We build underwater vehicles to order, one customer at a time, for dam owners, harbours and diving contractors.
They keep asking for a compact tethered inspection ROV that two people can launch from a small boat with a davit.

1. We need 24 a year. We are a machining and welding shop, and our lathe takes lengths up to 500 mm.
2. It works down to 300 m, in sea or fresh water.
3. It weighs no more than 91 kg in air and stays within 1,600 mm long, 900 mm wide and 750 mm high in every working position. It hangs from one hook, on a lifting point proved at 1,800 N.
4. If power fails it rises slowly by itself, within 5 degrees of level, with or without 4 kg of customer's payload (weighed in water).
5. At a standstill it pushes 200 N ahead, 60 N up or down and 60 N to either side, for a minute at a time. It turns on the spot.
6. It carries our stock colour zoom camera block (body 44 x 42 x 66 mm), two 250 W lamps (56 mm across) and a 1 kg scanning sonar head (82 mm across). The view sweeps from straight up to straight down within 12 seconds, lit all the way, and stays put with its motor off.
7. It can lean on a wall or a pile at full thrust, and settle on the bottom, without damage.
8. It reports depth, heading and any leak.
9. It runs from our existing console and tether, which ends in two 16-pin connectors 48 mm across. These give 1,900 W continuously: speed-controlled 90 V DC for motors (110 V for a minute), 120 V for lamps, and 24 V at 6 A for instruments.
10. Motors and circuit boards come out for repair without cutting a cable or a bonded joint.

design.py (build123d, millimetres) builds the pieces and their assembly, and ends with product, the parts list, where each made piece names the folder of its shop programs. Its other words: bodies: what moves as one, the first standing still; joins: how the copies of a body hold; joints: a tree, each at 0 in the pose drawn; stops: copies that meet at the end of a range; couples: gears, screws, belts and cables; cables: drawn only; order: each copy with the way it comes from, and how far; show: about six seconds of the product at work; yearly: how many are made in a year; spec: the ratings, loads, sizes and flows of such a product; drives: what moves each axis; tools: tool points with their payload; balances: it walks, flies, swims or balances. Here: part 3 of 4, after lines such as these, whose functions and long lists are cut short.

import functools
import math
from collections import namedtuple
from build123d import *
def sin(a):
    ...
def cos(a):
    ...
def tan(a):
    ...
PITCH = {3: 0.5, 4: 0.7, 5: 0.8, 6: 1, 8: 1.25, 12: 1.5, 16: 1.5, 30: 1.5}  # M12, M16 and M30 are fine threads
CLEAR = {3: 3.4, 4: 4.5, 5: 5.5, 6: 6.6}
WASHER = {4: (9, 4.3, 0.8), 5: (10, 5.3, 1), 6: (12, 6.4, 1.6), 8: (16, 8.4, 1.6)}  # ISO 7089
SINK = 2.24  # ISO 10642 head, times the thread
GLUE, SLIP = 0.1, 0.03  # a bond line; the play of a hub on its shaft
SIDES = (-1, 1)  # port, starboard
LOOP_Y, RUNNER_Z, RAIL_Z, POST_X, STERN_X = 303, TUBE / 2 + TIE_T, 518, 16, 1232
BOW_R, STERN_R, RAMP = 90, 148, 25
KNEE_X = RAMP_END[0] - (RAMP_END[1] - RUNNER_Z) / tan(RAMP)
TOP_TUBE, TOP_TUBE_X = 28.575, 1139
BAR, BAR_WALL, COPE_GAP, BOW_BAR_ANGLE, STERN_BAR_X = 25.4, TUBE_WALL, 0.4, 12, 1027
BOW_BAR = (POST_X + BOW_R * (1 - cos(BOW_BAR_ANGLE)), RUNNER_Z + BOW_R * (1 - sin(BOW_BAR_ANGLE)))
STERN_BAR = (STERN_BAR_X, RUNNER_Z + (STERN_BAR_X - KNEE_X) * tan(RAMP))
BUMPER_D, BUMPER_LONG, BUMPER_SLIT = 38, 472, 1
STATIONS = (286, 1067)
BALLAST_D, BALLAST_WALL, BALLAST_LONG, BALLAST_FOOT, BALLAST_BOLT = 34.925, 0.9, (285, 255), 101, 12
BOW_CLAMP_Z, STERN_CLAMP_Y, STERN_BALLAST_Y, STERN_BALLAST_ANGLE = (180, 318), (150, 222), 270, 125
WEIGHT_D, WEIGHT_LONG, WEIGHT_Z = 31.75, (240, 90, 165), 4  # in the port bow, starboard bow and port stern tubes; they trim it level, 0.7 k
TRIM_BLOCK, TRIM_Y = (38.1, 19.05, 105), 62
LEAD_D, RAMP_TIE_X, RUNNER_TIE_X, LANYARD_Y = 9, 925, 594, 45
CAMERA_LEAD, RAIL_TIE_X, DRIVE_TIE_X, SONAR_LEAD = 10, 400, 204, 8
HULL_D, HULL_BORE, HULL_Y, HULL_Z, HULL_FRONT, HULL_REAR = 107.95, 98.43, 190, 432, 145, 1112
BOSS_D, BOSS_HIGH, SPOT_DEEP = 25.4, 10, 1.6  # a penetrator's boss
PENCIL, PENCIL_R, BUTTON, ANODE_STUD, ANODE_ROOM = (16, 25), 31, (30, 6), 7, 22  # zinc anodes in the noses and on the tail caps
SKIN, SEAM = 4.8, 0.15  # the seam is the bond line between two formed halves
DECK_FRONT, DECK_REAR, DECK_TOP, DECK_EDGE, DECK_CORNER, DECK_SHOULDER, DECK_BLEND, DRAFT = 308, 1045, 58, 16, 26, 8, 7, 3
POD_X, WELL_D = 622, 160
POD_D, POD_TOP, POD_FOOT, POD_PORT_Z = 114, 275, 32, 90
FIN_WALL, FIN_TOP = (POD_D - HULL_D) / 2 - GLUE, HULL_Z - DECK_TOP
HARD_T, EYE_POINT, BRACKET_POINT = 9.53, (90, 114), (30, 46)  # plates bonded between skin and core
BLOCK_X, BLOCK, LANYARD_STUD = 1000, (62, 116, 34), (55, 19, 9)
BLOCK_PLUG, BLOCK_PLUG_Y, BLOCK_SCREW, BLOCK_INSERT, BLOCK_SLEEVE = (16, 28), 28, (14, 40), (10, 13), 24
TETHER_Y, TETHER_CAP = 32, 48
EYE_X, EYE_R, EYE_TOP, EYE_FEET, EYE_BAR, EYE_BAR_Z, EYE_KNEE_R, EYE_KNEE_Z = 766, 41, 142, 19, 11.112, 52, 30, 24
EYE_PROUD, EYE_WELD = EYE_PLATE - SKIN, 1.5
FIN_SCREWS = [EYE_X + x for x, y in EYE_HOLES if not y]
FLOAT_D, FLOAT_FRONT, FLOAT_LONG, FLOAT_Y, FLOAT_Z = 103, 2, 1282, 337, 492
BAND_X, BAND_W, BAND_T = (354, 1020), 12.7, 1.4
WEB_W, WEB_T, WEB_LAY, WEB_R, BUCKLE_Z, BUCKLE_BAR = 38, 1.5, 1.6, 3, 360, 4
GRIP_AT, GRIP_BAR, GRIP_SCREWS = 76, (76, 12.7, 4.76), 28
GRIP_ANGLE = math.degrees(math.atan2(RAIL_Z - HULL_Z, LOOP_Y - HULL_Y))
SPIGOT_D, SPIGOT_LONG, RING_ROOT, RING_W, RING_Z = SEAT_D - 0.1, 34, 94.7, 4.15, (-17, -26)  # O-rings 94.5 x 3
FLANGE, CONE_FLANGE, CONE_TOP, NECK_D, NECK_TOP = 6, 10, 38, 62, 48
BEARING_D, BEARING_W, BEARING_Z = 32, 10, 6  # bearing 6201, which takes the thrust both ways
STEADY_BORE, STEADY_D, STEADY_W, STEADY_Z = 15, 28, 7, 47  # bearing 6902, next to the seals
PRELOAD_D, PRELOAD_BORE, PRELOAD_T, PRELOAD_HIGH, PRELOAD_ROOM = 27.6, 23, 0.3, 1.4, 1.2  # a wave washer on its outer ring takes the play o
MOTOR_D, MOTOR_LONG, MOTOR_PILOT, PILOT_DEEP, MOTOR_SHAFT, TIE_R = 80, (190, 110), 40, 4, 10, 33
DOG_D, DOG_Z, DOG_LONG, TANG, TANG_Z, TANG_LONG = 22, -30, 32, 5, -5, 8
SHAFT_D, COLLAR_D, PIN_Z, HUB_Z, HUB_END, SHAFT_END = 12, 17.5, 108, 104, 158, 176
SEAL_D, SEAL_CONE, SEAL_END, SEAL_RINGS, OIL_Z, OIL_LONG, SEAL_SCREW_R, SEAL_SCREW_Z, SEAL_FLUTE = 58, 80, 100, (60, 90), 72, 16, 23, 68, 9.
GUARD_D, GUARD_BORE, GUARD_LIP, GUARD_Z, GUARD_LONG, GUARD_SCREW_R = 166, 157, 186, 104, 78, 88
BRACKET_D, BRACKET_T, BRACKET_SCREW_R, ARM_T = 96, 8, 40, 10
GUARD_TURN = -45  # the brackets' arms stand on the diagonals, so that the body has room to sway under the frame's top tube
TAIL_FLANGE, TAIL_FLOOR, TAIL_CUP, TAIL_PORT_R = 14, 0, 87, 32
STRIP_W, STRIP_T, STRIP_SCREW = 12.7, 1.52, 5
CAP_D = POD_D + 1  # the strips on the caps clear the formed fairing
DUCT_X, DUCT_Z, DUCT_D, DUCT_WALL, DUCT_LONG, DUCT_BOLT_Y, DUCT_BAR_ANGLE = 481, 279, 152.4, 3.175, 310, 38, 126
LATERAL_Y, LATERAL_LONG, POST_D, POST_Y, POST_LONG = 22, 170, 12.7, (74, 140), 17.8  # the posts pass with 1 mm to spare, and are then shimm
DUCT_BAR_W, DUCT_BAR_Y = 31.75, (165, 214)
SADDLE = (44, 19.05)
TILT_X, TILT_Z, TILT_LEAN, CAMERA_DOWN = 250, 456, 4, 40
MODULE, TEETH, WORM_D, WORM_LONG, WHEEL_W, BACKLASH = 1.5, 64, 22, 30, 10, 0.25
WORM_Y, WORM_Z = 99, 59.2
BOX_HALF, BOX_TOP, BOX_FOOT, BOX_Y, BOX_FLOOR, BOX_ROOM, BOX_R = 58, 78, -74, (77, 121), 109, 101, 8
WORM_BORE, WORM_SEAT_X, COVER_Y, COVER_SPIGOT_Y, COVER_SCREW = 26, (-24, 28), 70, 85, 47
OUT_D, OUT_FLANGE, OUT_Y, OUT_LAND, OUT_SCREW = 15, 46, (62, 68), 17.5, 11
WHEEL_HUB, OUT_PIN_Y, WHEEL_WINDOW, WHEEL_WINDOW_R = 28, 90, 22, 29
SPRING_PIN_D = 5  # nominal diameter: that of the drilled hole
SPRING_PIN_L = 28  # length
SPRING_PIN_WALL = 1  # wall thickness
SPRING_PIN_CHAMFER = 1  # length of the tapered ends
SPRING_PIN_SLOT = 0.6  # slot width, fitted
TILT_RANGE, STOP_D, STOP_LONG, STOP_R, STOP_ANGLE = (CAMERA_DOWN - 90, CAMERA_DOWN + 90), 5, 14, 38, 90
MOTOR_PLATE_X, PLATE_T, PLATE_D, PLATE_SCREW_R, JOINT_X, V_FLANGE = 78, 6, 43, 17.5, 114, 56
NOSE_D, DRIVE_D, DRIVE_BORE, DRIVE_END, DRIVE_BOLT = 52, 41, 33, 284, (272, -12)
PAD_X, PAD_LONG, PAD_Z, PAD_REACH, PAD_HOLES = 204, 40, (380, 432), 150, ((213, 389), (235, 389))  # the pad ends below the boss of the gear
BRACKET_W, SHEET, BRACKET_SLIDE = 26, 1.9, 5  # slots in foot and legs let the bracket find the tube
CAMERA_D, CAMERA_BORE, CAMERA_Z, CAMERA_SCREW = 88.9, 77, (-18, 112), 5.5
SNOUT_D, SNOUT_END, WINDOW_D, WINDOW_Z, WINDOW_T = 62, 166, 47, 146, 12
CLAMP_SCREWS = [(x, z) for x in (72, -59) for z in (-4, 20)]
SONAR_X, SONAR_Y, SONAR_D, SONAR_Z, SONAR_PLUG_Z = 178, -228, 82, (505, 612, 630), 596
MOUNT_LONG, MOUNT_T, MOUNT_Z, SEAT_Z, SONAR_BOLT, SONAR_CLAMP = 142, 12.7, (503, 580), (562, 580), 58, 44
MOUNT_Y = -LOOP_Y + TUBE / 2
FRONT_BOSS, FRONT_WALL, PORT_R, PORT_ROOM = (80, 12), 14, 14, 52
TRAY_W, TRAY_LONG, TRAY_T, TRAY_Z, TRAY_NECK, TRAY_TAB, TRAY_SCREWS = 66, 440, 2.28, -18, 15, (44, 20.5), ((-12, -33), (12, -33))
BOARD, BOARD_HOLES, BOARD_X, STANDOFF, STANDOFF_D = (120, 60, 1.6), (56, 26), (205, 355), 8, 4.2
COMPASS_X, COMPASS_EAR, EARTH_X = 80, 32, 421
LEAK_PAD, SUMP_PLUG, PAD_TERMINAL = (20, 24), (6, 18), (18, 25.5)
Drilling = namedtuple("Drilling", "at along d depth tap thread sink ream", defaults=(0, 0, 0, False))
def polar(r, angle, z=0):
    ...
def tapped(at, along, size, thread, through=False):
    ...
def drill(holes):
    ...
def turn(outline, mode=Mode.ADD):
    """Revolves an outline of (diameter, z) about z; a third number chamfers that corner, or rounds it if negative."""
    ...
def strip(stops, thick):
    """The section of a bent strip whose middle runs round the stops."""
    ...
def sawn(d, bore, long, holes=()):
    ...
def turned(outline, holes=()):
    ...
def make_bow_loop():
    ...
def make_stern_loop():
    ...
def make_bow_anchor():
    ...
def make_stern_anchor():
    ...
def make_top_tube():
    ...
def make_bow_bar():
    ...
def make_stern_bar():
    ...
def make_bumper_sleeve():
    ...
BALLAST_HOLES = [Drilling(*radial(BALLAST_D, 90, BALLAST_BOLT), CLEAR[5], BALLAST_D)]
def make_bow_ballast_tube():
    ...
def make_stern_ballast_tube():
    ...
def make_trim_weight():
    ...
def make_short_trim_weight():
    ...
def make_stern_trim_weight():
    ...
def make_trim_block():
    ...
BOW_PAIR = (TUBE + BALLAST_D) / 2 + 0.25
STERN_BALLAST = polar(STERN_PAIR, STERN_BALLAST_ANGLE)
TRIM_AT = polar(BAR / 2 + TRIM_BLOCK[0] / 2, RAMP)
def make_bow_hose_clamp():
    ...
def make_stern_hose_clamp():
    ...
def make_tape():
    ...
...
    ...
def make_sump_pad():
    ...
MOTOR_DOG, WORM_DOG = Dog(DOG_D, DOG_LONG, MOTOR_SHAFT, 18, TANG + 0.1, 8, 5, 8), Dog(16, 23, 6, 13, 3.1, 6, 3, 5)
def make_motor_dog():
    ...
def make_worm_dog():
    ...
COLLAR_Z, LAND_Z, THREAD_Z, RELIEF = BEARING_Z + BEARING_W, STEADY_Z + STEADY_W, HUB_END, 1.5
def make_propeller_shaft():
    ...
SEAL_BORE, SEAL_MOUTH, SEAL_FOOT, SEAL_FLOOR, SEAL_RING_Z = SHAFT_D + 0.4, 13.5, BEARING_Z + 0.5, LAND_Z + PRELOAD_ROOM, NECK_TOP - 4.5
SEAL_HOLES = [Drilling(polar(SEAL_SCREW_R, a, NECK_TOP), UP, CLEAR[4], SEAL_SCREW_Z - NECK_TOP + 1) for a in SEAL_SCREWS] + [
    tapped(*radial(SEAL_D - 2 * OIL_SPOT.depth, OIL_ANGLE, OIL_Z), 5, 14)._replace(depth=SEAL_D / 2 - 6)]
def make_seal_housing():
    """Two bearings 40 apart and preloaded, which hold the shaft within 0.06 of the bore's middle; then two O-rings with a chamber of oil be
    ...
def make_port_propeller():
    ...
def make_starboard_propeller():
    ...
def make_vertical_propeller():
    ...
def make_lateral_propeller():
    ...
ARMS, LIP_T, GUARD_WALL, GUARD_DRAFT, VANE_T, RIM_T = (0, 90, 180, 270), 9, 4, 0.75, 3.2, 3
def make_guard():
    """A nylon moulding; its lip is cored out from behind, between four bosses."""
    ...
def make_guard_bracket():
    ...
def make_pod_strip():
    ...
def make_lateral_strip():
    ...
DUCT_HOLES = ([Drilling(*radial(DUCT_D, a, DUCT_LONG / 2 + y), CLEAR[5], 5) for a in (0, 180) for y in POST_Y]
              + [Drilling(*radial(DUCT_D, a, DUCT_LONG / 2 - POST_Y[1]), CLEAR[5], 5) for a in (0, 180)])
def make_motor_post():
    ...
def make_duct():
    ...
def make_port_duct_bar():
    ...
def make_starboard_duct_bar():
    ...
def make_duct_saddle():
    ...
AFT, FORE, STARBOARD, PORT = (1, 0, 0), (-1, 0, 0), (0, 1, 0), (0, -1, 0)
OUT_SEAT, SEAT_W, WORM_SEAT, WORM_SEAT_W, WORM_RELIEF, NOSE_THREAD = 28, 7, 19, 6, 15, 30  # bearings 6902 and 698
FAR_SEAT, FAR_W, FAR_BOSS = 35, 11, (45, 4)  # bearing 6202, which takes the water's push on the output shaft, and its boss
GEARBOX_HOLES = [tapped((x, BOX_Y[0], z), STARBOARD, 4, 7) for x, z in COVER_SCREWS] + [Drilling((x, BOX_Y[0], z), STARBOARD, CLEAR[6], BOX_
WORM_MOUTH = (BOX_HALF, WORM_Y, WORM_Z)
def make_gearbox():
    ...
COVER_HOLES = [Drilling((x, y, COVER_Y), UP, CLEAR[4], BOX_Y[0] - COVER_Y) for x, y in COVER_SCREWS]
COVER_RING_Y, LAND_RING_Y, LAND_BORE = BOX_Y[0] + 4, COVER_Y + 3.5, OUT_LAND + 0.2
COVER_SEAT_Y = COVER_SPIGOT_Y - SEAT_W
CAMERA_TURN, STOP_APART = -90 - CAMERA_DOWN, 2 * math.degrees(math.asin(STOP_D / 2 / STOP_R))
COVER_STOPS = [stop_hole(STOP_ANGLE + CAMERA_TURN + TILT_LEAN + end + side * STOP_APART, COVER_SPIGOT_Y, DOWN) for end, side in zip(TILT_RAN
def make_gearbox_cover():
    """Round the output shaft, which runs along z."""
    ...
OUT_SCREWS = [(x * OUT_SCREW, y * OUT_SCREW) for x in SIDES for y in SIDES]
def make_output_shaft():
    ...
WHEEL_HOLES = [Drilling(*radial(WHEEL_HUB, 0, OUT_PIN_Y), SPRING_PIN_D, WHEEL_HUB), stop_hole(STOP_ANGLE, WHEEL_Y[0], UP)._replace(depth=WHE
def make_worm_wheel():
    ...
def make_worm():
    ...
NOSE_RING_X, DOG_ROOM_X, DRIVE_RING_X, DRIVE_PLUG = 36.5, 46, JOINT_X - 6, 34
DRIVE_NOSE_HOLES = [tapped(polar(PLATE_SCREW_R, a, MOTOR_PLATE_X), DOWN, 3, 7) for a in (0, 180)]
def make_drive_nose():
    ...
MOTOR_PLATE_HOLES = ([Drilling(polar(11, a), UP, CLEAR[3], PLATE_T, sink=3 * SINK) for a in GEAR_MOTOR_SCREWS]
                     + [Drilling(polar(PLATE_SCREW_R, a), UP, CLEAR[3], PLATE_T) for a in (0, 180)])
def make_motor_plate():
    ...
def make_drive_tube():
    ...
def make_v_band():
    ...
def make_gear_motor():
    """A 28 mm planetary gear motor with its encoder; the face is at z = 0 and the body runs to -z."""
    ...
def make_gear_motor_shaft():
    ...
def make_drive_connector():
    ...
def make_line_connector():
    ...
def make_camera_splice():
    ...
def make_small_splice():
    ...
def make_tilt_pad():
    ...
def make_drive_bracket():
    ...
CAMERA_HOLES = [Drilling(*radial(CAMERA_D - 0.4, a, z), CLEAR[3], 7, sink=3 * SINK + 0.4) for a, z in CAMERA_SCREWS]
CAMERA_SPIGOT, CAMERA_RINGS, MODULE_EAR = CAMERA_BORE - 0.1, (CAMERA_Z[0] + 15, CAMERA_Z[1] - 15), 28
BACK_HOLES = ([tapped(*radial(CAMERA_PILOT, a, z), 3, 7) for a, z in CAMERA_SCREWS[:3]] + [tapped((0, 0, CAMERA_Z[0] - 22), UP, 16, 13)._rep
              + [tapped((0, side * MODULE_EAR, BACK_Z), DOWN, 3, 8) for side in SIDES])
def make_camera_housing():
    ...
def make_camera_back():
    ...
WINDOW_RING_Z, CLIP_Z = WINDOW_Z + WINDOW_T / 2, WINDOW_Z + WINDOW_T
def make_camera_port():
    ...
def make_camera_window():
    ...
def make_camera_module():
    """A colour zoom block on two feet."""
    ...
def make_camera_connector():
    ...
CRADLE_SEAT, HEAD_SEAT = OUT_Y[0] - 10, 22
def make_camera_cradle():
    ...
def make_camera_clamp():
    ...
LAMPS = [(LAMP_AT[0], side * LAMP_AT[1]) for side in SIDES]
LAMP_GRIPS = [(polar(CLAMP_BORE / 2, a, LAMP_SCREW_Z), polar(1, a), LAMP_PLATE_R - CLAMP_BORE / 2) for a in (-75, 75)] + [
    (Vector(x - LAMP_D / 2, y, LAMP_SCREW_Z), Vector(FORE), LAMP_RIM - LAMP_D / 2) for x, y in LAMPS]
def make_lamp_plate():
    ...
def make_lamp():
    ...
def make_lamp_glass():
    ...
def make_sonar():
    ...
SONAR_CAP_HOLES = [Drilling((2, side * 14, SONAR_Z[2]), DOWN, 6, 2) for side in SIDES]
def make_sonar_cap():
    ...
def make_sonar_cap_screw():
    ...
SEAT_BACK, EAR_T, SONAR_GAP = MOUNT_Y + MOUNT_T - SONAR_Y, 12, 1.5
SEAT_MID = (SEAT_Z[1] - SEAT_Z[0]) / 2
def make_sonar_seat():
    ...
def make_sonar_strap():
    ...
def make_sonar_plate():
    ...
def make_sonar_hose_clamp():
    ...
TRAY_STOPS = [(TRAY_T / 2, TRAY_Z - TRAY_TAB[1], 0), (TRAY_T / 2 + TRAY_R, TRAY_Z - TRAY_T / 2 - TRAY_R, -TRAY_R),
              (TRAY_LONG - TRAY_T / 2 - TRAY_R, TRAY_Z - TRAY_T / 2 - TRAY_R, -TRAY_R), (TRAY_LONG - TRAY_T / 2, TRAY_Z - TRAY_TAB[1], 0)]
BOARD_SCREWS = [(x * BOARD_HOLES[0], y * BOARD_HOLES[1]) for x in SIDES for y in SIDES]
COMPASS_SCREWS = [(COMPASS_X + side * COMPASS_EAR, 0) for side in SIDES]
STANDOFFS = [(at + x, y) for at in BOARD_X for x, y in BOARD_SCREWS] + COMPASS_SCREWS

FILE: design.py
def make_tray():
    """x runs aft from the cap, y is up."""
    with BuildPart() as tray:
        extrude(strip(TRAY_STOPS, TRAY_T), TRAY_TAB[0] / 2, dir=UP, both=True)
        with Locations((TRAY_LONG / 2, TRAY_Z - TRAY_T / 2, 0)):
            Box(TRAY_LONG - 2 * TRAY_NECK, TRAY_T, TRAY_W)
        drill([Drilling((0, z, y), AFT, CLEAR[4], TRAY_LONG) for y, z in TRAY_SCREWS] + [Drilling((x, TRAY_Z, y), PORT, STANDOFF_D, TRAY_T) for x, y in STANDOFFS]
              + [Drilling((EARTH_X, TRAY_Z, 0), PORT, CLEAR[5], TRAY_T)])
    return tray.part


DISC_T = 10
DISC_HOLES = [tapped((y, z, DISC_T), DOWN, 4, DISC_T, True) for y, z in TRAY_SCREWS]


def make_tray_disc():
    with BuildPart() as disc:
        with BuildSketch():
            Circle(HULL_BORE / 2 - 0.6)
            with Locations((0, 8)):
                Circle(28, mode=Mode.SUBTRACT)
        extrude(amount=DISC_T)
        drill(DISC_HOLES)
    return disc.part


def bare_board():
    with BuildPart() as board:
        with BuildSketch():
            Rectangle(*BOARD[:2])
            with Locations(*BOARD_SCREWS):
                Circle(1.6, mode=Mode.SUBTRACT)
        extrude(amount=BOARD[2])
    return board.part


def make_terminal_board():
    return bare_board()


def make_relay_board():
    return bare_board()


def make_sensor_board():
    return bare_board()


def make_compass():
    with BuildPart() as compass:
        turn([(0, 0), (50, 0), (50, 40, -8), (0, 40)])
        with BuildSketch():
            SlotCenterToCenter(2 * COMPASS_EAR, 10)
            with GridLocations(2 * COMPASS_EAR, 1, 2, 1):
                Circle(CLEAR[3] / 2, mode=Mode.SUBTRACT)
        extrude(amount=BOARD[2])
    return compass.part


# ---------------------------------------------------------------- standard parts

def socket(flats, top, deep):
    with BuildSketch(Plane.XY.offset(top), mode=Mode.PRIVATE) as key:
        RegularPolygon(flats / 2, 6, major_radius=False)
    extrude(key.sketch, -deep, mode=Mode.SUBTRACT)


@functools.cache
def make_cap_screw(m, long):
    head, key = {3: (5.5, 2.5), 4: (7, 3), 5: (8.5, 4), 6: (10, 5)}[m]
    with BuildPart() as screw:
        turn([(0, -long), (m, -long, m / 10), (m, 0), (head, 0), (head, m, m / 12), (0, m)])
        socket(key, m, m / 2)
    return screw.part


def make_hex_bolt(m, long):
    flats, high = {6: (10, 4)}[m]
    return turned_hex([(0, -long), (m, -long, m / 10), (m, 0), (0, 0)], flats, high)


@functools.cache
def make_button_screw(m, long):
    with BuildPart() as screw:
        turn([(0, -long), (m, -long, m / 10), (m, 0), (1.9 * m, 0), (1.9 * m, 0.1 * m), (1.6 * m, 0.33 * m), (0.85 * m, 0.55 * m), (0, 0.55 * m)])
        socket(0.6 * m, 0.55 * m, 0.35 * m)
    return screw.part


@functools.cache
def make_sunk_screw(m, long):
    with BuildPart() as screw:
        turn([(0, -long), (m, -long, m / 10), (m, -0.62 * m), (SINK * m, 0), (0, 0)])
        socket(0.63 * m, 0, 0.4 * m)
    return screw.part


@functools.cache
def make_set_screw(m, long):
    with BuildPart() as screw:
        turn([(0, -long), (m, -long, m / 9), (m, 0), (0, 0)])
        socket(m / 2, 0, 0.39 * long)
    return screw.part


@functools.cache
def make_lock_nut(m):
    flats, high, collar = {5: (8, 4.7, 6.2), 8: (13, 6.8, 9.2)}[m]
    return turned_hex([(m, 0), (flats - 0.8, 0), (flats - 0.8, collar, -0.8), (m, collar)], flats, high, m)


@functools.cache
def make_washer(m):
    return sawn(*WASHER[m])


@functools.cache
def make_o_ring(bore, cord):
    with BuildPart() as ring:
        Torus((bore + cord) / 2, cord / 2)
    return ring.part


def make_inner_ring(bore, d, wide):
    return sawn(bore + 0.32 * (d - bore), bore, wide)


def make_outer_ring(bore, d, wide):
    return sawn(d, bore + 0.345 * (d - bore), wide)


def make_stud(m, long):
    return turned([(0, -long), (m, -long, m / 10), (m, 0), (0, 0)])


def make_pin(d, long):
    return turned([(0, 0), (d, 0, d / 10), (d, long, d / 10), (0, long)])


def make_spring_pin_pin():
    with BuildPart() as pin:
        with Locations((0, 0, -SPRING_PIN_L / 2)):
            Cylinder(SPRING_PIN_D / 2, SPRING_PIN_L)
            chamfer(pin.edges().filter_by(GeomType.CIRCLE), SPRING_PIN_CHAMFER, 0.5 * SPRING_PIN_WALL)
            Cylinder(SPRING_PIN_D / 2 - SPRING_PIN_WALL, SPRING_PIN_L, mode=Mode.SUBTRACT)
        with Locations((0, -SPRING_PIN_D / 2, -SPRING_PIN_L / 2)):
            Box(SPRING_PIN_SLOT, SPRING_PIN_D, SPRING_PIN_L, mode=Mode.SUBTRACT)
    return pin.part


def make_preload_washer():
    def wave(d):
        high = (PRELOAD_HIGH - PRELOAD_T) / 2
        return Edge.make_spline([polar(d / 2, a, high + high * cos(3 * a)) for a in range(0, 360, 10)], periodic=True)

    with BuildPart() as washer:
        extrude(Face.make_surface_from_curves(wave(PRELOAD_BORE), wave(PRELOAD_D)), PRELOAD_T, dir=UP)
    return washer.part


def make_shaft_circlip():
    with BuildPart() as ring:  # DIN 471 12 x 1
        with BuildSketch():
            with Locations((0, 0.36)):
                Circle(7.2)
            with Locations((0, -6.2)):
                Rectangle(10, 4)
            Circle(5.75, mode=Mode.SUBTRACT)
            Rectangle(3.3, 12, align=(Align.CENTER, Align.MAX), mode=Mode.SUBTRACT)
        extrude(amount=1)
    return ring.part


def make_window_circlip():
    with BuildPart() as ring:  # DIN 472 47 x 1.75
        with BuildSketch():
            Circle(24.75)
            with Locations((0, -0.9)):
                Circle(21.2, mode=Mode.SUBTRACT)
            Rectangle(7.3, 30, align=(Align.CENTER, Align.MAX), mode=Mode.SUBTRACT)
        extrude(amount=1.75)
    return ring.part


def make_insert():
    with BuildPart() as insert:
        turn([(5, -8), (6, -8), (6, 0), (5, 0)])
    return insert.part


def make_standoff():
    return sawn(STANDOFF_D, 3, STANDOFF)


# ---------------------------------------------------------------- places

def facing(at, z_dir, x_dir=None):
    return Plane(Vector(at), x_dir=x_dir, z_dir=z_dir).location


def heads(holes, proud=0):
    """Where the screws of these holes stand."""
    return [facing(hole.at, -Vector(hole.along)) * Pos(0, 0, proud) for hole in holes]


def each(frames, *places):
    return [frame * place for frame in frames for place in places]


def at_z(*heights):
    return [Pos(0, 0, z) for z in heights]


def abeam(x, side, y=0, z=0):
    """A cross-section of the vehicle, with its x outboard and its y up."""
    return facing((x, side * y, z), (side, 0, 0), (0, side, 0))


def on_runner(x, side):
    slope = RAMP if x > KNEE_X else 0
    return facing((x, side * LOOP_Y, RUNNER_Z + (x - KNEE_X) * tan(slope)), (cos(slope), 0, sin(slope)), STARBOARD) * Rot(0, 0, 40 * side)


FLIP, UPRIGHT = Rot(180, 0, 0), Rot(90, 0, 0)
LOOPS = [Pos(0, side * LOOP_Y, 0) for side in SIDES]

CROSS_BARS = [facing((x, 0, z), (cos(a), 0, sin(a)), STARBOARD) for (x, z), a in ((BOW_BAR, 90 + BOW_BAR_ANGLE), (STERN_BAR, RAMP))]
STERN_SECTION = Pos(STERN_BAR[0], 0, STERN_BAR[1]) * UPRIGHT
BALLASTS = ([Pos(POST_X + BOW_PAIR, side * LOOP_Y, BALLAST_FOOT) * Rot(0, 0, 90 - 125 * side) for side in SIDES]
            + [STERN_SECTION * facing(STERN_BALLAST - Vector(0, 0, side * STERN_BALLAST_Y), (0, 0, side), polar(side, STERN_BALLAST_ANGLE)) for side in SIDES])
TIES = [on_runner(RAMP_TIE_X, -1), on_runner(RAMP_TIE_X, 1), on_runner(RUNNER_TIE_X, 1) * Rot(0, 0, -40)]  # the last holds its leads on top of the runner, clear of stones
STRAPS = [abeam(x, side) for x in STATIONS for side in SIDES]
GRIPS = each(STRAPS, facing(Vector(HULL_Y, HULL_Z) + polar(GRIP_AT, GRIP_ANGLE), polar(1, GRIP_ANGLE + 90), UP))
GRIP_GAP = WEB_LAY + WEB_T / 2
GRIP_BOLTS = each(GRIPS, *[Pos(side * GRIP_SCREWS, 0, 0) for side in SIDES])
FLOATS = [Pos(FLOAT_FRONT, side * FLOAT_Y, FLOAT_Z) for side in SIDES]

DECK = Pos(0, 0, HULL_Z)
DECK_Z = HULL_Z + DECK_TOP
EYE = Pos(EYE_X, 0, DECK_Z)
HULLS = [facing((HULL_FRONT, side * HULL_Y, HULL_Z), AFT, (0, 0, side)) for side in SIDES]
AFT_HULLS = [facing((HULL_REAR, side * HULL_Y, HULL_Z), FORE, (0, 0, -side)) for side in SIDES]
FRONTS = [facing((HULL_FRONT, side * HULL_Y, HULL_Z), FORE, DOWN) for side in SIDES]
FRONT_PORTS = each(FRONTS, *[Pos(polar(PORT_R, a, FRONT_TOP)) for a in PORT_ANGLES])
TRAYS = [Pos(HULL_FRONT + SPIGOT_LONG, side * HULL_Y, HULL_Z) * UPRIGHT for side in SIDES]
SHELVES = each(TRAYS, facing((0, TRAY_Z - TRAY_T, 0), STARBOARD, AFT))
BOARDS = each(SHELVES, *[Pos(x, 0, STANDOFF) for x in BOARD_X])
POD = Pos(POD_X, 0, POD_FOOT) * Rot(0, 0, -90)
BAR_WAY = Vector(cos(DUCT_BAR_ANGLE), 0, sin(DUCT_BAR_ANGLE))
DUCT = facing((DUCT_X, -DUCT_LONG / 2, DUCT_Z), STARBOARD, BAR_WAY)
POSTS = each([DUCT], *[facing(polar(HULL_D / 2, a, DUCT_LONG / 2 + y), polar(1, a)) for a in (0, 180) for y in POST_Y])
MAINS = [facing((HULL_REAR, side * HULL_Y, HULL_Z), AFT, DOWN) for side in SIDES]
SMALLS = [Pos(POD_X, 0, POD_TOP), facing((DUCT_X, LATERAL_Y, DUCT_Z), PORT, BAR_WAY)]
THRUSTERS = MAINS + SMALLS
GUARDS = each(MAINS, Rot(0, 0, GUARD_TURN))
SMALL_LONG = (POD_TOP - POD_FOOT, LATERAL_LONG)
TAILS = [frame * Pos(0, 0, -long) * Rot(0, 180, 0) for frame, long in zip(SMALLS, SMALL_LONG)]
MOTORS = each(THRUSTERS, Pos(0, 0, -SPIGOT_LONG))
LEAK_PADS = {k: MOTORS[k] * Pos(0, 0, 6 - MOTOR_LONG[k // 2]) * Rot(0, 0, a) for k, a in PAD_ANGLES.items()}
BOW_PADS = each(FRONTS, Pos(0, 0, -SPIGOT_LONG - GLUE - LEAK_PAD[1]))
SUMP = Pos(POD_X + 18, -8, POD_FOOT - TAIL_FLOOR + GLUE)
SEAL_SEATS = each(THRUSTERS, *[Pos(polar(SEAL_SCREW_R, a, SEAL_SCREW_Z)) for a in SEAL_SCREWS])
BRACKET_SEATS = each(GUARDS, *[Pos(polar(BRACKET_SCREW_R, a, FLANGE + BRACKET_T)) for a in BRACKET_SCREWS])
BOSSES = each(AFT_HULLS, *heads(HULL_PORT[1:])) + each([POD], *heads(POD_PORT[1:]))
PENETRATORS, POD_CONNECTOR = each(BOSSES[:2], *at_z(BOSS_HIGH)), facing((POD_BOSS_X, 0, POD_PORT_Z), AFT, UP)
BREAKOUT_AT = Pos(BLOCK_X, 0, HULL_Z)
BLOCK_SEATS = each([BREAKOUT_AT], *heads(BLOCK_INSERTS))
HULL_SCREWS = each(HULLS + AFT_HULLS, *heads(HULL_HOLES))


def strips(k):
    return [SMALLS[k] * facing(polar(CAP_D / 2, a, -SMALL_LONG[k] / 2), polar(1, a), UP) for a in (90, 270)]


CAMERA = Pos(TILT_X, 0, TILT_Z) * Rot(0, CAMERA_TURN, 0)
COVER, OUTPUT = TILT_FRAME * Rot(-90, 0, 0), CAMERA * Rot(-90, 0, 0)
DRIVE = TILT_FRAME * Pos(0, WORM_Y, WORM_Z) * Rot(0, 90, 0)
WORM = DRIVE * Rot(0, 0, (-90 - CAMERA_TURN - TILT_LEAN) * TEETH)  # a groove faces the wheel's top tooth
GEAR_MOTOR = Pos(0, 0, MOTOR_PLATE_X + PLATE_T) * FLIP
WORM_DOG_AT = WORM * Pos(0, 0, MOTOR_PLATE_X - 0.5) * FLIP
WORM_BEARINGS = each([WORM], *at_z(WORM_SEAT_X[0] - WORM_SEAT_W, WORM_SEAT_X[1]))
OUTPUT_BEARINGS = each([OUTPUT], *at_z(COVER_SEAT_Y, BOX_FLOOR))
CRADLE_SEATS = each([CAMERA], *[facing((x, CRADLE_SEAT, z), PORT) for x, z in OUT_SCREWS])
CLAMP_SEATS = each([CAMERA], *[facing((x, -HEAD_SEAT, z), PORT) for x, z in CLAMP_SCREWS])
SONAR = Pos(SONAR_X, SONAR_Y, 0)
SEAT = SONAR * Pos(0, 0, SEAT_Z[0])
DRIVE_BOLT_FRAME = facing(DRIVE_BOLT_AT, PORT, AFT)
RAIL_TIE, DRIVE_TIE = facing((RAIL_TIE_X, -LOOP_Y, RAIL_Z), FORE, (0, cos(70), sin(70))), DRIVE * Pos(0, 0, DRIVE_TIE_X) * Rot(0, 0, 180) * FLIP

# Moulded splices and in-line connectors: middle and heading
CAMERA_SPLICE, BOW_SPLICE = ((284, -300, 566), (-1, 0, 0.15)), ((133, 272, 350), (-1, -0.05, 0.4))
SONAR_SPLICE, LAMP_SPLICE = ((395, 181, 505), (-0.5, 1, -0.15)), ((280, -149, 46), (0.7, 0.7, 0))
LINE_CONNECTORS = [((645, -290, 60), (-1, 0, 0.15)), ((403, 264, 54), FORE)]
SUMP_PLUG_AT = ((POD_X + 8, 19, POD_FOOT + 20), (0.6, -0.8, -0.1))


if __name__ == "__main__":
    ring, cap, button, sunk, grub = make_o_ring, make_cap_screw, make_button_screw, make_sunk_screw, make_set_screw

    def put(piece, places):
        return [place * piece for place in places]

    assembly = Compound(children=[
        *put(make_bow_loop(), LOOPS),  # Bow loop
        *put(make_stern_loop(), LOOPS),  # Stern loop
        facing((TOP_TUBE_X, 0, RAIL_Z), AFT, STARBOARD) * make_top_tube(),  # Top tube-1
        CROSS_BARS[0] * make_bow_bar(),  # Bow bar-1
        CROSS_BARS[1] * make_stern_bar(),  # Stern bar-1
        *put(make_bow_anchor(), each(LOOPS, Pos(STATIONS[0], 0, 0))),  # Bow anchor
        *put(make_stern_anchor(), each(LOOPS, Pos(STATIONS[1], 0, 0))),  # Stern anchor
        facing((BOW_BAR[0], -BUMPER_LONG / 2, BOW_BAR[1]), STARBOARD, DOWN) * make_bumper_sleeve(),  # Bumper sleeve-1
        *put(make_bow_ballast_tube(), BALLASTS[:2]),  # Bow ballast tube
        *put(make_stern_ballast_tube(), BALLASTS[2:]),  # Stern ballast tube
        BALLASTS[0] * Pos(0, 0, WEIGHT_Z) * make_trim_weight(),  # Trim weight-1
        BALLASTS[1] * Pos(0, 0, WEIGHT_Z) * make_short_trim_weight(),  # Short trim weight-1
        BALLASTS[2] * Pos(0, 0, WEIGHT_Z) * make_stern_trim_weight(),  # Stern trim weight-1
        *put(button(5, 45), each(BALLASTS, *heads(BALLAST_HOLES))),  # Weight bolt
        *put(make_lock_nut(5), each(BALLASTS, facing((0, -BALLAST_D / 2, BALLAST_BOLT), PORT))),  # Weight nut
        *put(make_bow_hose_clamp(), [facing((POST_X, side * LOOP_Y, z), (0, 0, side), AFT) for side in SIDES for z in BOW_CLAMP_Z]),  # Bow hose clamp
        *put(make_stern_hose_clamp(), each([STERN_SECTION], *[Pos(0, 0, -side * y) for side in SIDES for y in STERN_CLAMP_Y])),  # Stern hose clamp
        *put(make_trim_block(), [STERN_SECTION * Pos(TRIM_AT.X, TRIM_AT.Y, -side * TRIM_Y) * Rot(0, 0, RAMP) for side in SIDES]),  # Trim block
        *put(make_tape(), each([STERN_SECTION], *at_z(TRIM_Y, -TRIM_Y))),  # Tape
        *put(make_runner_tie(), TIES),  # Runner tie
        Pos(TOP_TUBE_X, LANYARD_Y, RAIL_Z) * UPRIGHT * make_lanyard_tie(),  # Lanyard tie-1
        RAIL_TIE * make_rail_tie(),  # Rail tie-1
        DRIVE_TIE * make_drive_tie(),  # Drive tie-1
        *put(make_bow_strap(), STRAPS[:2]),  # Bow strap
        *put(make_stern_strap(), STRAPS[2:]),  # Stern strap
        *put(make_buckle(), each(STRAPS[:2], buckle_place(0)) + each(STRAPS[2:], buckle_place(1))),  # Buckle
        *put(make_grip_bar(), each(GRIPS, *at_z(-GRIP_GAP - GRIP_BAR[2], GRIP_GAP))),  # Grip bar
        *put(cap(5, 25), each(GRIP_BOLTS, FLIP * Pos(0, 0, GRIP_GAP + GRIP_BAR[2]))),  # Grip screw
        *put(make_lock_nut(5), each(GRIP_BOLTS, *at_z(GRIP_GAP + GRIP_BAR[2]))),  # Grip nut
        FLOATS[0] * make_port_float(),  # Port float-1
        FLOATS[1] * make_starboard_float(),  # Starboard float-1
        *put(make_float_band(), [abeam(x, side, FLOAT_Y, FLOAT_Z) for side in SIDES for x in BAND_X]),  # Float band

        DECK * make_upper_skin(),  # Upper skin-1
        DECK * FLIP * make_lower_skin(),  # Lower skin-1
        DECK * make_deck_core(),  # Deck core-1
        DECK * FLIP * make_lower_deck_core(),  # Lower deck core-1
        *put(make_deck_sleeve(), [Pos(x, y, FIN_TOP) for x, y in DUCT_BOLTS]),  # Deck sleeve
        *put(make_hull_tube(), AFT_HULLS),  # Hull tube
        *put(make_fore_hull_tube(), HULLS),  # Fore hull tube
        *put(make_penetrator_boss(), BOSSES),  # Penetrator boss
        facing((PAD_X, 0, 0), AFT, STARBOARD) * make_tilt_pad(),  # Tilt pad-1
        *put(make_penetrator(), PENETRATORS),  # Penetrator
        *put(sunk(4, 12), HULL_SCREWS),  # Hull screw
        EYE * Pos(0, 0, -SKIN) * make_eye_plate(),  # Eye plate-1
        EYE * facing((0, 0, EYE_PROUD), AFT, STARBOARD) * make_lifting_eye(),  # Lifting eye-1
        EYE * facing((0, -EYE_BAR_LONG / 2, EYE_PROUD + EYE_BAR_Z), STARBOARD) * make_eye_bar(),  # Eye bar-1
        EYE * Pos(0, 0, -SKIN - HARD_T) * make_backing_plate(),  # Backing plate-1
        *put(sunk(6, 20), each([EYE * Pos(0, 0, -SKIN)], *heads(EYE_PLATE_HOLES))),  # Eye screw
        *put(make_washer(6), [facing((x, y, FIN_TOP), DOWN) for x, y in HANGER_PLACES]),  # Hanger washer
        *put(cap(6, 110), [facing((x, y, FIN_TOP - WASHER[6][2]), DOWN) for x, y in HANGER_PLACES]),  # Hanger bolt
        BREAKOUT_AT * make_tether_block(),  # Tether block-1
        *put(make_block_insert(), each(BLOCK_SEATS, FLIP)),  # Block insert
        BREAKOUT_AT * Pos(*LANYARD_STUD[:2], BLOCK[2] / 2) * make_lanyard_stud(),  # Lanyard stud-1
        *put(make_block_sleeve(), BLOCK_SEATS),  # Block sleeve
        *put(make_washer(6), each(BLOCK_SEATS, *at_z(BLOCK_SLEEVE))),  # Block washer
        *put(cap(6, 35), each(BLOCK_SEATS, *at_z(BLOCK_SLEEVE + WASHER[6][2]))),  # Block screw
        facing((BLOCK_X + BLOCK[0], -TETHER_Y, HULL_Z), AFT) * make_tether_connector(),  # Signal connector-1
        facing((BLOCK_X + BLOCK[0], TETHER_Y, HULL_Z), AFT) * make_tether_connector(),  # Power connector-1
        Pos() * make_port_fin(),  # Port fin-1
        Pos() * make_starboard_fin(),  # Starboard fin-1
        Pos() * make_fin_root(),  # Fin root-1
        *put(make_insert(), [Pos(x, 0, FIN_TOP) for x in FIN_SCREWS]),  # Fin insert
        Pos() * make_port_fin_core(),  # Port fin core-1
        Pos() * make_starboard_fin_core(),  # Starboard fin core-1
        Pos(EYE_X, 0, FIN_TOP + SKIN) * make_fin_plate(),  # Fin plate-1
        *put(cap(5, 25), [Pos(x, 0, FIN_TOP + SKIN + HARD_T) for x in FIN_SCREWS]),  # Fin screw
        POD * make_pod_housing(),  # Pod housing-1
        POD_CONNECTOR * make_pod_connector(),  # Pod connector-1

        *put(make_front_cap(), FRONTS),  # Front cap
        FRONTS[0] * Pos(0, 0, FLANGE) * make_port_nose(),  # Port nose-1
        FRONTS[1] * Pos(0, 0, FLANGE) * make_nose(),  # Nose-1
        FRONTS[0] * Pos(0, 0, FLANGE) * facing(DUMMY_HOLE.at, -DUMMY_HOLE.along, UP) * make_dummy_plug(),  # Dummy plug-1
        *put(sunk(4, 20), each(each(FRONTS, *at_z(FLANGE)), *heads(NOSE_HOLES))),  # Nose screw
        *put(make_nose_connector(), [FRONT_PORTS[0] * Rot(0, 0, 180), FRONT_PORTS[1], FRONT_PORTS[4]]),  # Nose connector
        *put(make_purge_plug(), [FRONT_PORTS[2], FRONT_PORTS[5], TAILS[0] * Pos(0, TAIL_PORT_R, TAIL_FLANGE)]),  # Purge plug
        FRONT_PORTS[3] * make_depth_sensor(),  # Depth sensor-1
        *put(make_pencil_anode(), each(FRONTS, Pos(PENCIL_R, 0, FRONT_TOP))),  # Pencil anode
        *put(make_button_anode(), each(TAILS, *at_z(TAIL_FLANGE))),  # Button anode
        *put(make_tray(), TRAYS),  # Tray
        *put(make_tray_disc(), each(TRAYS, facing((TRAY_LONG, 0, 0), AFT, DOWN))),  # Tray disc
        *put(cap(4, 12), each(TRAYS, *[facing((x, z, y), way) for x, way in ((TRAY_T, AFT), (TRAY_LONG - TRAY_T, FORE)) for y, z in TRAY_SCREWS])),  # Tray screw
        *put(make_standoff(), each(SHELVES, *[Pos(x, y, 0) for x, y in STANDOFFS])),  # Standoff
        *put(cap(5, 12), each(SHELVES, Pos(EARTH_X, 0, 0) * FLIP)),  # Earth screw
        *put(make_lock_nut(5), each(SHELVES, Pos(EARTH_X, 0, TRAY_T))),  # Earth nut
        BOARDS[0] * make_relay_board(),  # Relay board-1
        BOARDS[2] * make_sensor_board(),  # Sensor board-1
        *put(make_terminal_board(), BOARDS[1::2]),  # Terminal board
        SHELVES[1] * Pos(COMPASS_X, 0, STANDOFF) * make_compass(),  # Compass-1
        *put(cap(3, 6), each(BOARDS, *[Pos(x, y, BOARD[2]) for x, y in BOARD_SCREWS]) + each(SHELVES[1:], *[Pos(x, y, STANDOFF + BOARD[2]) for x, y in COMPASS_SCREWS])),  # Board screw

        *put(make_main_cap(), MAINS),  # Main cap
        *put(make_cone_cap(), SMALLS),  # Cone cap
        *put(make_tail_cap(), TAILS),  # Tail cap
        *put(ring(94.5, 3), each(THRUSTERS + TAILS + FRONTS, *at_z(*RING_Z))),  # Cap ring
        *put(make_main_motor(), MOTORS[:2]),  # Main motor
        *put(make_main_armature(), MOTORS[:2]),  # Main armature
        *put(make_small_motor(), MOTORS[2:]),  # Small motor
        *put(make_small_armature(), MOTORS[2:]),  # Small armature
        *put(make_stud(5, 210), each(MOTORS[:2], *[Pos(polar(TIE_R, a, -MOTOR_LONG[0] - 10)) * FLIP for a in (0, 180)])),  # Tie rod
        *put(make_lock_nut(5), each(MOTORS[:2], *[Pos(polar(TIE_R, a, -MOTOR_LONG[0])) * FLIP for a in (0, 180)])),  # Tie nut
        *put(cap(5, 120), each(MOTORS[2:], *[Pos(polar(TIE_R, a, -MOTOR_LONG[1])) * FLIP for a in (0, 180)])),  # Tie bolt
        *put(make_leak_pad(), [*LEAK_PADS.values(), *BOW_PADS]),  # Leak pad
        SUMP * make_sump_pad(),  # Sump pad-1
        facing(*SUMP_PLUG_AT) * make_sump_plug(),  # Sump plug-1
        *put(make_motor_dog(), each(THRUSTERS, *at_z(DOG_Z))),  # Motor dog
        *put(grub(5, 6), each(THRUSTERS, facing((MOTOR_SHAFT / 2 - 1 + 6, 0, DOG_Z + MOTOR_DOG.screw_z), AFT))),  # Dog screw
        *put(make_propeller_shaft(), THRUSTERS),  # Propeller shaft
        *put(make_inner_ring(SHAFT_D, BEARING_D, BEARING_W), each(THRUSTERS, *at_z(BEARING_Z))),  # Shaft bearing inner
        *put(make_outer_ring(SHAFT_D, BEARING_D, BEARING_W), each(THRUSTERS, *at_z(BEARING_Z))),  # Shaft bearing outer
        *put(make_inner_ring(STEADY_BORE, STEADY_D, STEADY_W), each(THRUSTERS, *at_z(STEADY_Z))),  # Steady bearing inner
        *put(make_outer_ring(STEADY_BORE, STEADY_D, STEADY_W), each(THRUSTERS, *at_z(STEADY_Z))),  # Steady bearing outer
        *put(make_preload_washer(), each(THRUSTERS, *at_z(LAND_Z))),  # Preload washer
        *put(make_shaft_circlip(), each(THRUSTERS, *at_z(BEARING_Z - 1.05))),  # Shaft circlip
        *put(make_seal_housing(), THRUSTERS),  # Seal housing
        *put(ring(34, 2), each(THRUSTERS, *at_z(SEAL_RING_Z))),  # Seal housing ring
        *put(ring(12.5, 2.5), each(THRUSTERS, *at_z(*SEAL_RINGS))),  # Shaft ring
        *put(make_washer(4), SEAL_SEATS),  # Seal washer
        *put(cap(4, 30), each(SEAL_SEATS, *at_z(WASHER[4][2]))),  # Seal screw
        *put(button(5, 12), each(THRUSTERS, *heads(SEAL_HOLES[-1:]))),  # Oil plug
        *put(make_pin(4, 24), each(THRUSTERS, facing((0, -12, PIN_Z), STARBOARD))),  # Drive pin
        THRUSTERS[0] * make_port_propeller(),  # Port propeller-1
        THRUSTERS[1] * make_starboard_propeller(),  # Starboard propeller-1
        THRUSTERS[2] * make_vertical_propeller(),  # Vertical propeller-1
        THRUSTERS[3] * make_lateral_propeller(),  # Lateral propeller-1
        *put(make_washer(8), each(THRUSTERS, *at_z(HUB_END))),  # Propeller washer
        *put(make_lock_nut(8), each(THRUSTERS, *at_z(HUB_END + WASHER[8][2]))),  # Propeller nut
        *put(make_guard_bracket(), GUARDS),  # Guard bracket
        *put(make_washer(5), BRACKET_SEATS),  # Bracket washer
        *put(cap(5, 16), each(BRACKET_SEATS, *at_z(WASHER[5][2]))),  # Bracket screw
        *put(make_guard(), GUARDS),  # Guard
        *put(button(4, 16), each(GUARDS, *[Pos(polar(GUARD_SCREW_R, a, GUARD_Z + LIP_T)) for a in ARMS])),  # Guard screw
        *put(make_pod_strip(), strips(0)),  # Pod strip
        *put(make_lateral_strip(), strips(1)),  # Lateral strip
        *put(button(4, 8), each([SMALLS[0], TAILS[0], SMALLS[1], TAILS[1]], *heads(STRIP_HOLES, STRIP_T))),  # Strip screw
        SMALLS[1] * FLIP * make_lateral_housing(),  # Lateral housing-1
        TAILS[1] * Pos(0, TAIL_PORT_R, TAIL_FLANGE) * make_motor_connector(),  # Motor connector-1
        *put(make_motor_post(), POSTS),  # Motor post
        *put(make_washer(5), each(POSTS, *at_z(POST_LONG))),  # Post shim
        DUCT * make_duct(),  # Duct-1
        *put(make_duct_saddle(), [Pos(x, y + SADDLE[1] / 2, DUCT_Z) * UPRIGHT for x, y in DUCT_BOLTS]),  # Duct saddle
        facing((DUCT_X, -DUCT_BAR_Y[0], DUCT_Z), BAR_WAY.cross(Vector(STARBOARD)), BAR_WAY) * make_port_duct_bar(),  # Port duct bar-1
        facing((DUCT_X, DUCT_BAR_Y[1], DUCT_Z), BAR_WAY.cross(Vector(PORT)), BAR_WAY) * make_starboard_duct_bar(),  # Starboard duct bar-1
        *put(button(5, 12), each([DUCT], *heads(DUCT_HOLES[0:4:2]), *heads(DUCT_HOLES[1:4:2], STRIP_T + 0.05))),  # Post screw
        *put(button(5, 12), each([DUCT], *heads(DUCT_HOLES[4:], STRIP_T + 0.05))),  # Duct bar screw
        *put(make_lock_nut(5), each([DUCT], *[head * FLIP * Rot(0, 0, 30) for head in heads(DUCT_HOLES[4:], -DUCT_WALL - 0.12)])),  # Duct bar nut
        *put(make_washer(6), [Pos(x, y, DECK_Z) for x, y in DUCT_BOLTS]),  # Duct washer
        *put(make_hex_bolt(6, 130), [Pos(x, y, DECK_Z + WASHER[6][2]) for x, y in DUCT_BOLTS]),  # Duct bolt

        TILT_FRAME * make_gearbox(),  # Gearbox-1
        COVER * make_gearbox_cover(),  # Gearbox cover-1
        COVER * Pos(0, 0, COVER_RING_Y) * ring(97, 2),  # Cover ring-1
        COVER * Pos(0, 0, LAND_RING_Y) * ring(17, 2),  # Output ring-1
        *put(cap(4, 12), each([COVER], *heads(COVER_HOLES))),  # Cover screw
        *put(cap(6, 60), each([TILT_FRAME], *heads(GEARBOX_HOLES[4:]))),  # Gearbox bolt
        OUTPUT * make_output_shaft(),  # Output shaft-1
        OUTPUT * make_worm_wheel(),  # Worm wheel-1
        OUTPUT * facing((WHEEL_HUB / 2, 0, OUT_PIN_Y), AFT, UP) * make_spring_pin_pin(),  # Wheel pin-1
        *put(make_pin(STOP_D, STOP_LONG), each([OUTPUT], *heads(WHEEL_HOLES[1:], -STOP_LONG / 2)) + each([COVER], *heads(COVER_STOPS, -STOP_LONG / 2))),  # Stop pin
        OUTPUT_BEARINGS[0] * make_inner_ring(OUT_D, OUT_SEAT, SEAT_W),  # Output bearing inner-1
        OUTPUT_BEARINGS[0] * make_outer_ring(OUT_D, OUT_SEAT, SEAT_W),  # Output bearing outer-1
        OUTPUT_BEARINGS[1] * make_inner_ring(OUT_D, FAR_SEAT, FAR_W),  # Far bearing inner-1
        OUTPUT_BEARINGS[1] * make_outer_ring(OUT_D, FAR_SEAT, FAR_W),  # Far bearing outer-1
        WORM * make_worm(),  # Worm-1

        *put(make_inner_ring(8, WORM_SEAT, WORM_SEAT_W), WORM_BEARINGS),  # Worm bearing inner
        *put(make_outer_ring(8, WORM_SEAT, WORM_SEAT_W), WORM_BEARINGS),  # Worm bearing outer
        WORM_DOG_AT * make_worm_dog(),  # Worm dog-1
        WORM_DOG_AT * facing((7.5, 0, WORM_DOG.screw_z), AFT) * grub(3, 5),  # Worm dog screw-1
        DRIVE * make_drive_nose(),  # Drive nose-1
        DRIVE * Pos(0, 0, NOSE_RING_X) * ring(22, 2),  # Drive nose ring-1
        DRIVE * Pos(0, 0, MOTOR_PLATE_X) * make_motor_plate(),  # Motor plate-1
        DRIVE * GEAR_MOTOR * make_gear_motor(),  # Gear motor-1
        WORM * GEAR_MOTOR * make_gear_motor_shaft(),  # Gear motor shaft-1
        *put(sunk(3, 10), each([DRIVE * Pos(0, 0, MOTOR_PLATE_X)], *heads(MOTOR_PLATE_HOLES[:4]))),  # Gear motor screw
        *put(cap(3, 12), each([DRIVE], *heads(DRIVE_NOSE_HOLES, PLATE_T))),  # Motor plate screw
        DRIVE * make_drive_tube(),  # Drive tube-1
        DRIVE * Pos(0, 0, DRIVE_RING_X) * ring(39, 2),  # Drive tube ring-1
        DRIVE * Pos(0, 0, JOINT_X) * make_v_band(),  # V-band-1
        DRIVE * Pos(0, 0, DRIVE_END) * make_drive_connector(),  # Drive connector-1
        facing((DRIVE_BOLT_AT.X, WORM_Y, DECK_Z), AFT, STARBOARD) * make_drive_bracket(),  # Drive bracket-1
        Pos(DRIVE_BOLT_AT.X, WORM_Y, DECK_Z - SKIN - HARD_T) * make_bracket_plate(),  # Bracket plate-1
        *put(cap(4, 16), [Pos(x, y, DECK_Z + SHEET) for x, y in DRIVE_FEET]),  # Drive bracket screw
        DRIVE_BOLT_FRAME * Pos(0, 0, DRIVE_D / 2 + 0.1 + SHEET) * cap(5, 55),  # Drive bolt-1
        DRIVE_BOLT_FRAME * FLIP * Pos(0, 0, DRIVE_D / 2 + 0.1 + SHEET) * make_lock_nut(5),  # Drive nut-1

        CAMERA * make_camera_cradle(),  # Camera cradle-1
        *put(make_washer(5), CRADLE_SEATS),  # Cradle washer
        *put(cap(5, 16), each(CRADLE_SEATS, *at_z(WASHER[5][2]))),  # Cradle screw
        CAMERA * make_camera_clamp(),  # Camera clamp-1
        *put(make_washer(6), CLAMP_SEATS),  # Clamp washer
        *put(cap(6, 45), each(CLAMP_SEATS, *at_z(WASHER[6][2]))),  # Clamp screw
        CAMERA * make_camera_housing(),  # Camera housing-1
        CAMERA * make_camera_back(),  # Camera back-1
        CAMERA * make_camera_port(),  # Camera port-1
        *put(ring(72, 2.5), each([CAMERA], *at_z(*CAMERA_RINGS))),  # Camera ring
        *put(sunk(3, 10), each([CAMERA], *heads(CAMERA_HOLES, -0.2))),  # Camera screw
        CAMERA * Pos(0, 0, WINDOW_Z) * make_camera_window(),  # Camera window-1
        CAMERA * Pos(0, 0, WINDOW_RING_Z) * ring(46, 2),  # Window ring-1
        CAMERA * Pos(0, 0, CLIP_Z + 0.05) * make_window_circlip(),  # Window circlip-1
        CAMERA * make_camera_module(),  # Camera module-1
        *put(cap(3, 25), each([CAMERA], *heads(BACK_HOLES[-2:], 18))),  # Module screw
        CAMERA * Pos(0, 0, CAMERA_Z[0] - 22) * FLIP * make_camera_connector(),  # Camera connector-1
        CAMERA * make_lamp_plate(),  # Lamp plate-1
        *put(make_lamp(), each([CAMERA], *[Pos(x, y, 0) for x, y in LAMPS])),  # Lamp
        *put(make_lamp_glass(), each([CAMERA], *[Pos(x, y, 0) for x, y in LAMPS])),  # Lamp glass
        *put(grub(6, 20), each([CAMERA], *[facing(at + way * 20, way) for at, way, _ in LAMP_GRIPS[:2]])),  # Lamp plate screw
        *put(grub(6, 8), each([CAMERA], *[facing(at + way * 8, way) for at, way, _ in LAMP_GRIPS[2:]])),  # Lamp screw

        SONAR * make_sonar(),  # Sonar-1
        SONAR * make_sonar_cap(),  # Sonar cap-1
        *put(make_sonar_cap_screw(), each([SONAR], *heads(SONAR_CAP_HOLES))),  # Sonar cap screw
        SEAT * make_sonar_seat(),  # Sonar seat-1
        SEAT * make_sonar_strap(),  # Sonar strap-1
        Pos(SONAR_X, MOUNT_Y + MOUNT_T, 0) * UPRIGHT * make_sonar_plate(),  # Sonar plate-1
        *put(cap(5, 80), [SEAT * facing((side * SONAR_BOLT, SONAR_GAP + EAR_T, SEAT_MID), STARBOARD) for side in SIDES]),  # Sonar bolt
        *put(make_lock_nut(5), [SEAT * facing((side * SONAR_BOLT, SEAT_BACK - MOUNT_T, SEAT_MID), PORT) for side in SIDES]),  # Sonar nut
        *put(make_sonar_hose_clamp(), [facing((SONAR_X + side * SONAR_CLAMP, -LOOP_Y, RAIL_Z), AFT, STARBOARD) for side in SIDES]),  # Sonar hose clamp
        facing(*CAMERA_SPLICE) * make_camera_splice(),  # Camera splice-1
        facing(*LAMP_SPLICE) * make_small_splice(),  # Small splice-1
        *put(make_line_connector(), [facing(*place) for place in LINE_CONNECTORS]),  # Line connector
    ])


# ---------------------------------------------------------------- product

STAINLESS, ALUMINIUM, ACETAL = "stainless steel 316", "aluminium 6061-T6", "acetal (POM)"
BRIGHT, RED, RED_PAINT, YELLOW, BLACK, ANODISED = "polished stainless steel", "#b0161b plastic", "#b0161b paint", "#f2cb05 paint", "black plastic", "black anodised"
MADE = {
    (STAINLESS, BRIGHT): "Bow loop, Stern loop, Top tube, Bow bar, Stern bar, Bow anchor, Stern anchor, Lifting eye, Eye bar, Eye plate",
    (STAINLESS, "stainless steel"): "Bow ballast tube, Stern ballast tube, Trim weight, Short trim weight, Stern trim weight, Grip bar, Deck sleeve, Block sleeve, Propeller shaft, Pod strip, Lateral strip, "
                                    "Port duct bar, Starboard duct bar, Drive bracket, Output shaft, Worm",
    (ALUMINIUM, RED_PAINT): "Hull tube, Fore hull tube, Tilt pad, Duct, Duct saddle",
    (ALUMINIUM, ANODISED): "Pod housing, Lateral housing, Penetrator boss, Seal housing, Motor post, Front cap, Main cap, Cone cap, Tail cap, Gearbox, Gearbox cover, Drive nose, Drive tube, Camera back, Camera port, Lamp plate",
    (ALUMINIUM, "white paint"): "Camera housing",
    (ALUMINIUM, "aluminium"): "Motor plate",
    (ALUMINIUM, "anodised aluminium"): "Sonar plate, Backing plate, Fin plate, Bracket plate",
    ("aluminium 5052-H32", "aluminium"): "Tray",
    ("steel C45", "steel"): "Motor dog, Worm dog",
    ("mild steel S235", "grey paint"): "Trim block",
    ("phosphor bronze", "phosphor bronze"): "Worm wheel",
    (ACETAL, BLACK): "Nose, Port nose, Camera cradle, Camera clamp, Tray disc",
    (ACETAL, "#d9d0b4 plastic"): "Sonar seat, Sonar strap",
    ("acrylic", "clear"): "Camera window",
    ("ABS", RED): "Upper skin, Lower skin, Port fin, Starboard fin",
    ("PETG", BLACK): "Fin root",
    ("PA6-GF30", BLACK): "Guard",
    ("aluminium A356", "#a9aba8 paint"): "Guard bracket",
    ("foam", YELLOW): "Port float, Starboard float",
    ("foam", "#d8cfa8 plastic"): "Deck core, Lower deck core, Port fin core, Starboard fin core",
    ("fabric", "black fabric"): "Bow strap, Stern strap",
    ("FR4", "green plastic"): "Terminal board, Relay board, Sensor board",
}
# Medium thread locker goes on the hull, seal, dog, bracket, guard, strip, post, eye, block, cradle and lamp screws, the duct, hanger and gearbox bolts, and the motors' tie rods and tie bolts.
# It stays away from the ABS and the acrylic. The gearbox is sealed and packed with grease.
STANDARD = {
    "ISO4762 M3x6": "Board screw", "ISO4762 M3x12": "Motor plate screw", "ISO4762 M3x25": "Module screw", "ISO4762 M4x12": "Tray screw, Cover screw", "ISO4762 M4x16": "Drive bracket screw",
    "ISO4762 M4x30": "Seal screw", "ISO4762 M5x12": "Earth screw", "ISO4762 M5x16": "Bracket screw, Cradle screw", "ISO4762 M5x25": "Grip screw, Fin screw", "ISO4762 M5x55": "Drive bolt",
    "ISO4762 M5x80": "Sonar bolt", "ISO4762 M5x120": "Tie bolt", "ROD M5x210": "Tie rod", "ISO4762 M6x35": "Block screw", "ISO4762 M6x45": "Clamp screw", "ISO4762 M6x60": "Gearbox bolt",
    "ISO4762 M6x110": "Hanger bolt", "ISO4017 M6x130": "Duct bolt", "ISO7380 M4x8": "Strip screw", "ISO7380 M5x12": "Post screw, Duct bar screw", "ISO7380 M5x45": "Weight bolt",
    "ISO10642 M3x10": "Gear motor screw, Camera screw", "ISO10642 M4x12": "Hull screw", "ISO10642 M4x20": "Nose screw", "ISO10642 M6x20": "Eye screw",
    "ISO4026 M6x8": "Lamp screw", "ISO4026 M6x20": "Lamp plate screw", "ISO7380 M4x16": "Guard screw", "ISO2338 4x24": "Drive pin",
    "ISO7040 M5": "Weight nut, Grip nut, Tie nut, Drive nut, Sonar nut, Duct bar nut, Earth nut", "ISO7040 M8": "Propeller nut",
    "ISO7089 M4": "Seal washer", "ISO7089 M5": "Bracket washer, Cradle washer, Post shim", "ISO7089 M6": "Duct washer, Hanger washer, Clamp washer, Block washer", "ISO7089 M8": "Propeller washer",
}
FITTINGS = {
    "ISO4026 M3x5": "Worm dog screw", "ISO4026 M5x6": "Dog screw", "ISO2338 5x14": "Stop pin",
    "INSERT M5x8": "Fin insert", "STANDOFF M3x8": "Standoff", "BEARING 6201": "Shaft bearing inner, Shaft bearing outer",
    "BEARING 6202": "Far bearing inner, Far bearing outer",
    "BEARING 6902": "Output bearing inner, Output bearing outer, Steady bearing inner, Steady bearing outer", "BEARING 698": "Worm bearing inner, Worm bearing outer",
    "ORING 94.5x3": "Cap ring", "ORING 34x2": "Seal housing ring", "ORING 12.5x2.5": "Shaft ring", "ORING 97x2": "Cover ring", "ORING 17x2": "Output ring",
    "ORING 22x2": "Drive nose ring", "ORING 39x2": "Drive tube ring", "ORING 72x2.5": "Camera ring", "ORING 46x2": "Window ring",
}


def unit(name, material, finish, grams, **more):
    return {"bought": name, "material": material, "finish": finish, "grams": grams, **more}


def thread(male, d, start, end):
    return {"male": male, "d": d, "pitch": PITCH[d], "from": list(start), "to": list(end)}


def stud(d, long):
    return [thread(True, d, (0, 0, 0), (0, 0, -long))]


MAIN_MOTOR, SMALL_MOTOR = "brushed permanent-magnet DC motor 90 V 370 W 2000 rpm", "brushed permanent-magnet DC motor 90 V 185 W 2000 rpm"
GEAR_MOTOR_NAME, BREAKOUT = "planetary gear motor 28 mm 12 V 5 W 220 rpm 0.2 N m with encoder", "moulded tether breakout with two 16-pin underwater connectors 300 V 10 A, and three plugs behind them"
LAMP, SONAR_NAME = "underwater halogen lamp 120 V 250 W, three-core lead, earthed body", "scanning sonar head 24 V 6 W"
HOSE_CLAMP = "worm-drive hose clip 12.7 wide, stainless, "
pieces = {name: {"folder": name.lower().replace(" ", "_"), "material": material, "finish": finish} for (material, finish), names in MADE.items() for name in names.split(", ")}
pieces |= {name: {"bought": size, "material": STAINLESS, "finish": "stainless steel"} for size, names in STANDARD.items() for name in names.split(", ")}
pieces |= {name: {"bought": size} for size, names in FITTINGS.items() for name in names.split(", ")}
pieces["Duct"]["inside"] = "#33332e paint"
pieces["Drive nose"]["threads"] = [thread(True, NOSE_THREAD, (0, 0, BOX_HALF - 11), (0, 0, BOX_HALF - 3))]
pieces["Gearbox"]["threads"] = [thread(False, NOSE_THREAD, WORM_MOUTH, (BOX_HALF - 13, WORM_Y, WORM_Z))]
pieces |= {
    "Bumper sleeve": unit("split rubber tube 25 x 38", "rubber EPDM", "black rubber", 330),
    "Bow hose clamp": unit(HOSE_CLAMP + "46 to 70", STAINLESS, "stainless steel", 14, flexible=True),
    "Stern hose clamp": unit(HOSE_CLAMP + "40 to 64", STAINLESS, "stainless steel", 13, flexible=True),
    "Sonar hose clamp": unit(HOSE_CLAMP + "33 to 57", STAINLESS, "stainless steel", 12, flexible=True),
    "Tape": unit("cloth duct tape 48 wide", "fabric", "#8d8880 fabric", 8),
    "Runner tie": unit("cable tie 4.8 x 200", "PA6", BLACK, 1.3, flexible=True),
    "Lanyard tie": unit("cable tie 4.8 x 160", "PA6", BLACK, 1, flexible=True),
    "Rail tie": unit("cable tie 4.8 x 160", "PA6", BLACK, 1, flexible=True),
    "Drive tie": unit("cable tie 4.8 x 200", "PA6", BLACK, 1.3, flexible=True),
    "Float band": unit("heavy cable tie 12.7 x 500", "PA6", BLACK, 12, flexible=True),
    "Buckle": unit("sliding-bar buckle for 38 mm webbing, stainless", STAINLESS, "stainless steel", 24),
    "Penetrator": unit("potted cable penetrator M16 x 1.5 with O-ring", STAINLESS, "stainless steel", 41, threads=stud(16, 10)),
    "Pencil anode": unit("zinc pencil anode 16 x 25 with M5 stud", "zinc", "zinc", 36, threads=stud(5, ANODE_STUD)),
    "Button anode": unit("zinc button anode 30 x 6 with M5 stud", "zinc", "zinc", 30, threads=stud(5, ANODE_STUD)),
    "Tether block": unit(BREAKOUT, "TPU", "black rubber", 360),
    "Block insert": unit(BREAKOUT, "brass C360", "brass", 6, threads=[thread(False, 6, (0, 0, 0), (0, 0, BLOCK_INSERT[1] - 1))]),
    "Lanyard stud": unit(BREAKOUT, STAINLESS, "stainless steel", 2),
    "Signal connector": unit(BREAKOUT, ACETAL, "#1c63c9 plastic", 85),
    "Power connector": unit(BREAKOUT, ACETAL, "#d8392f plastic", 85),
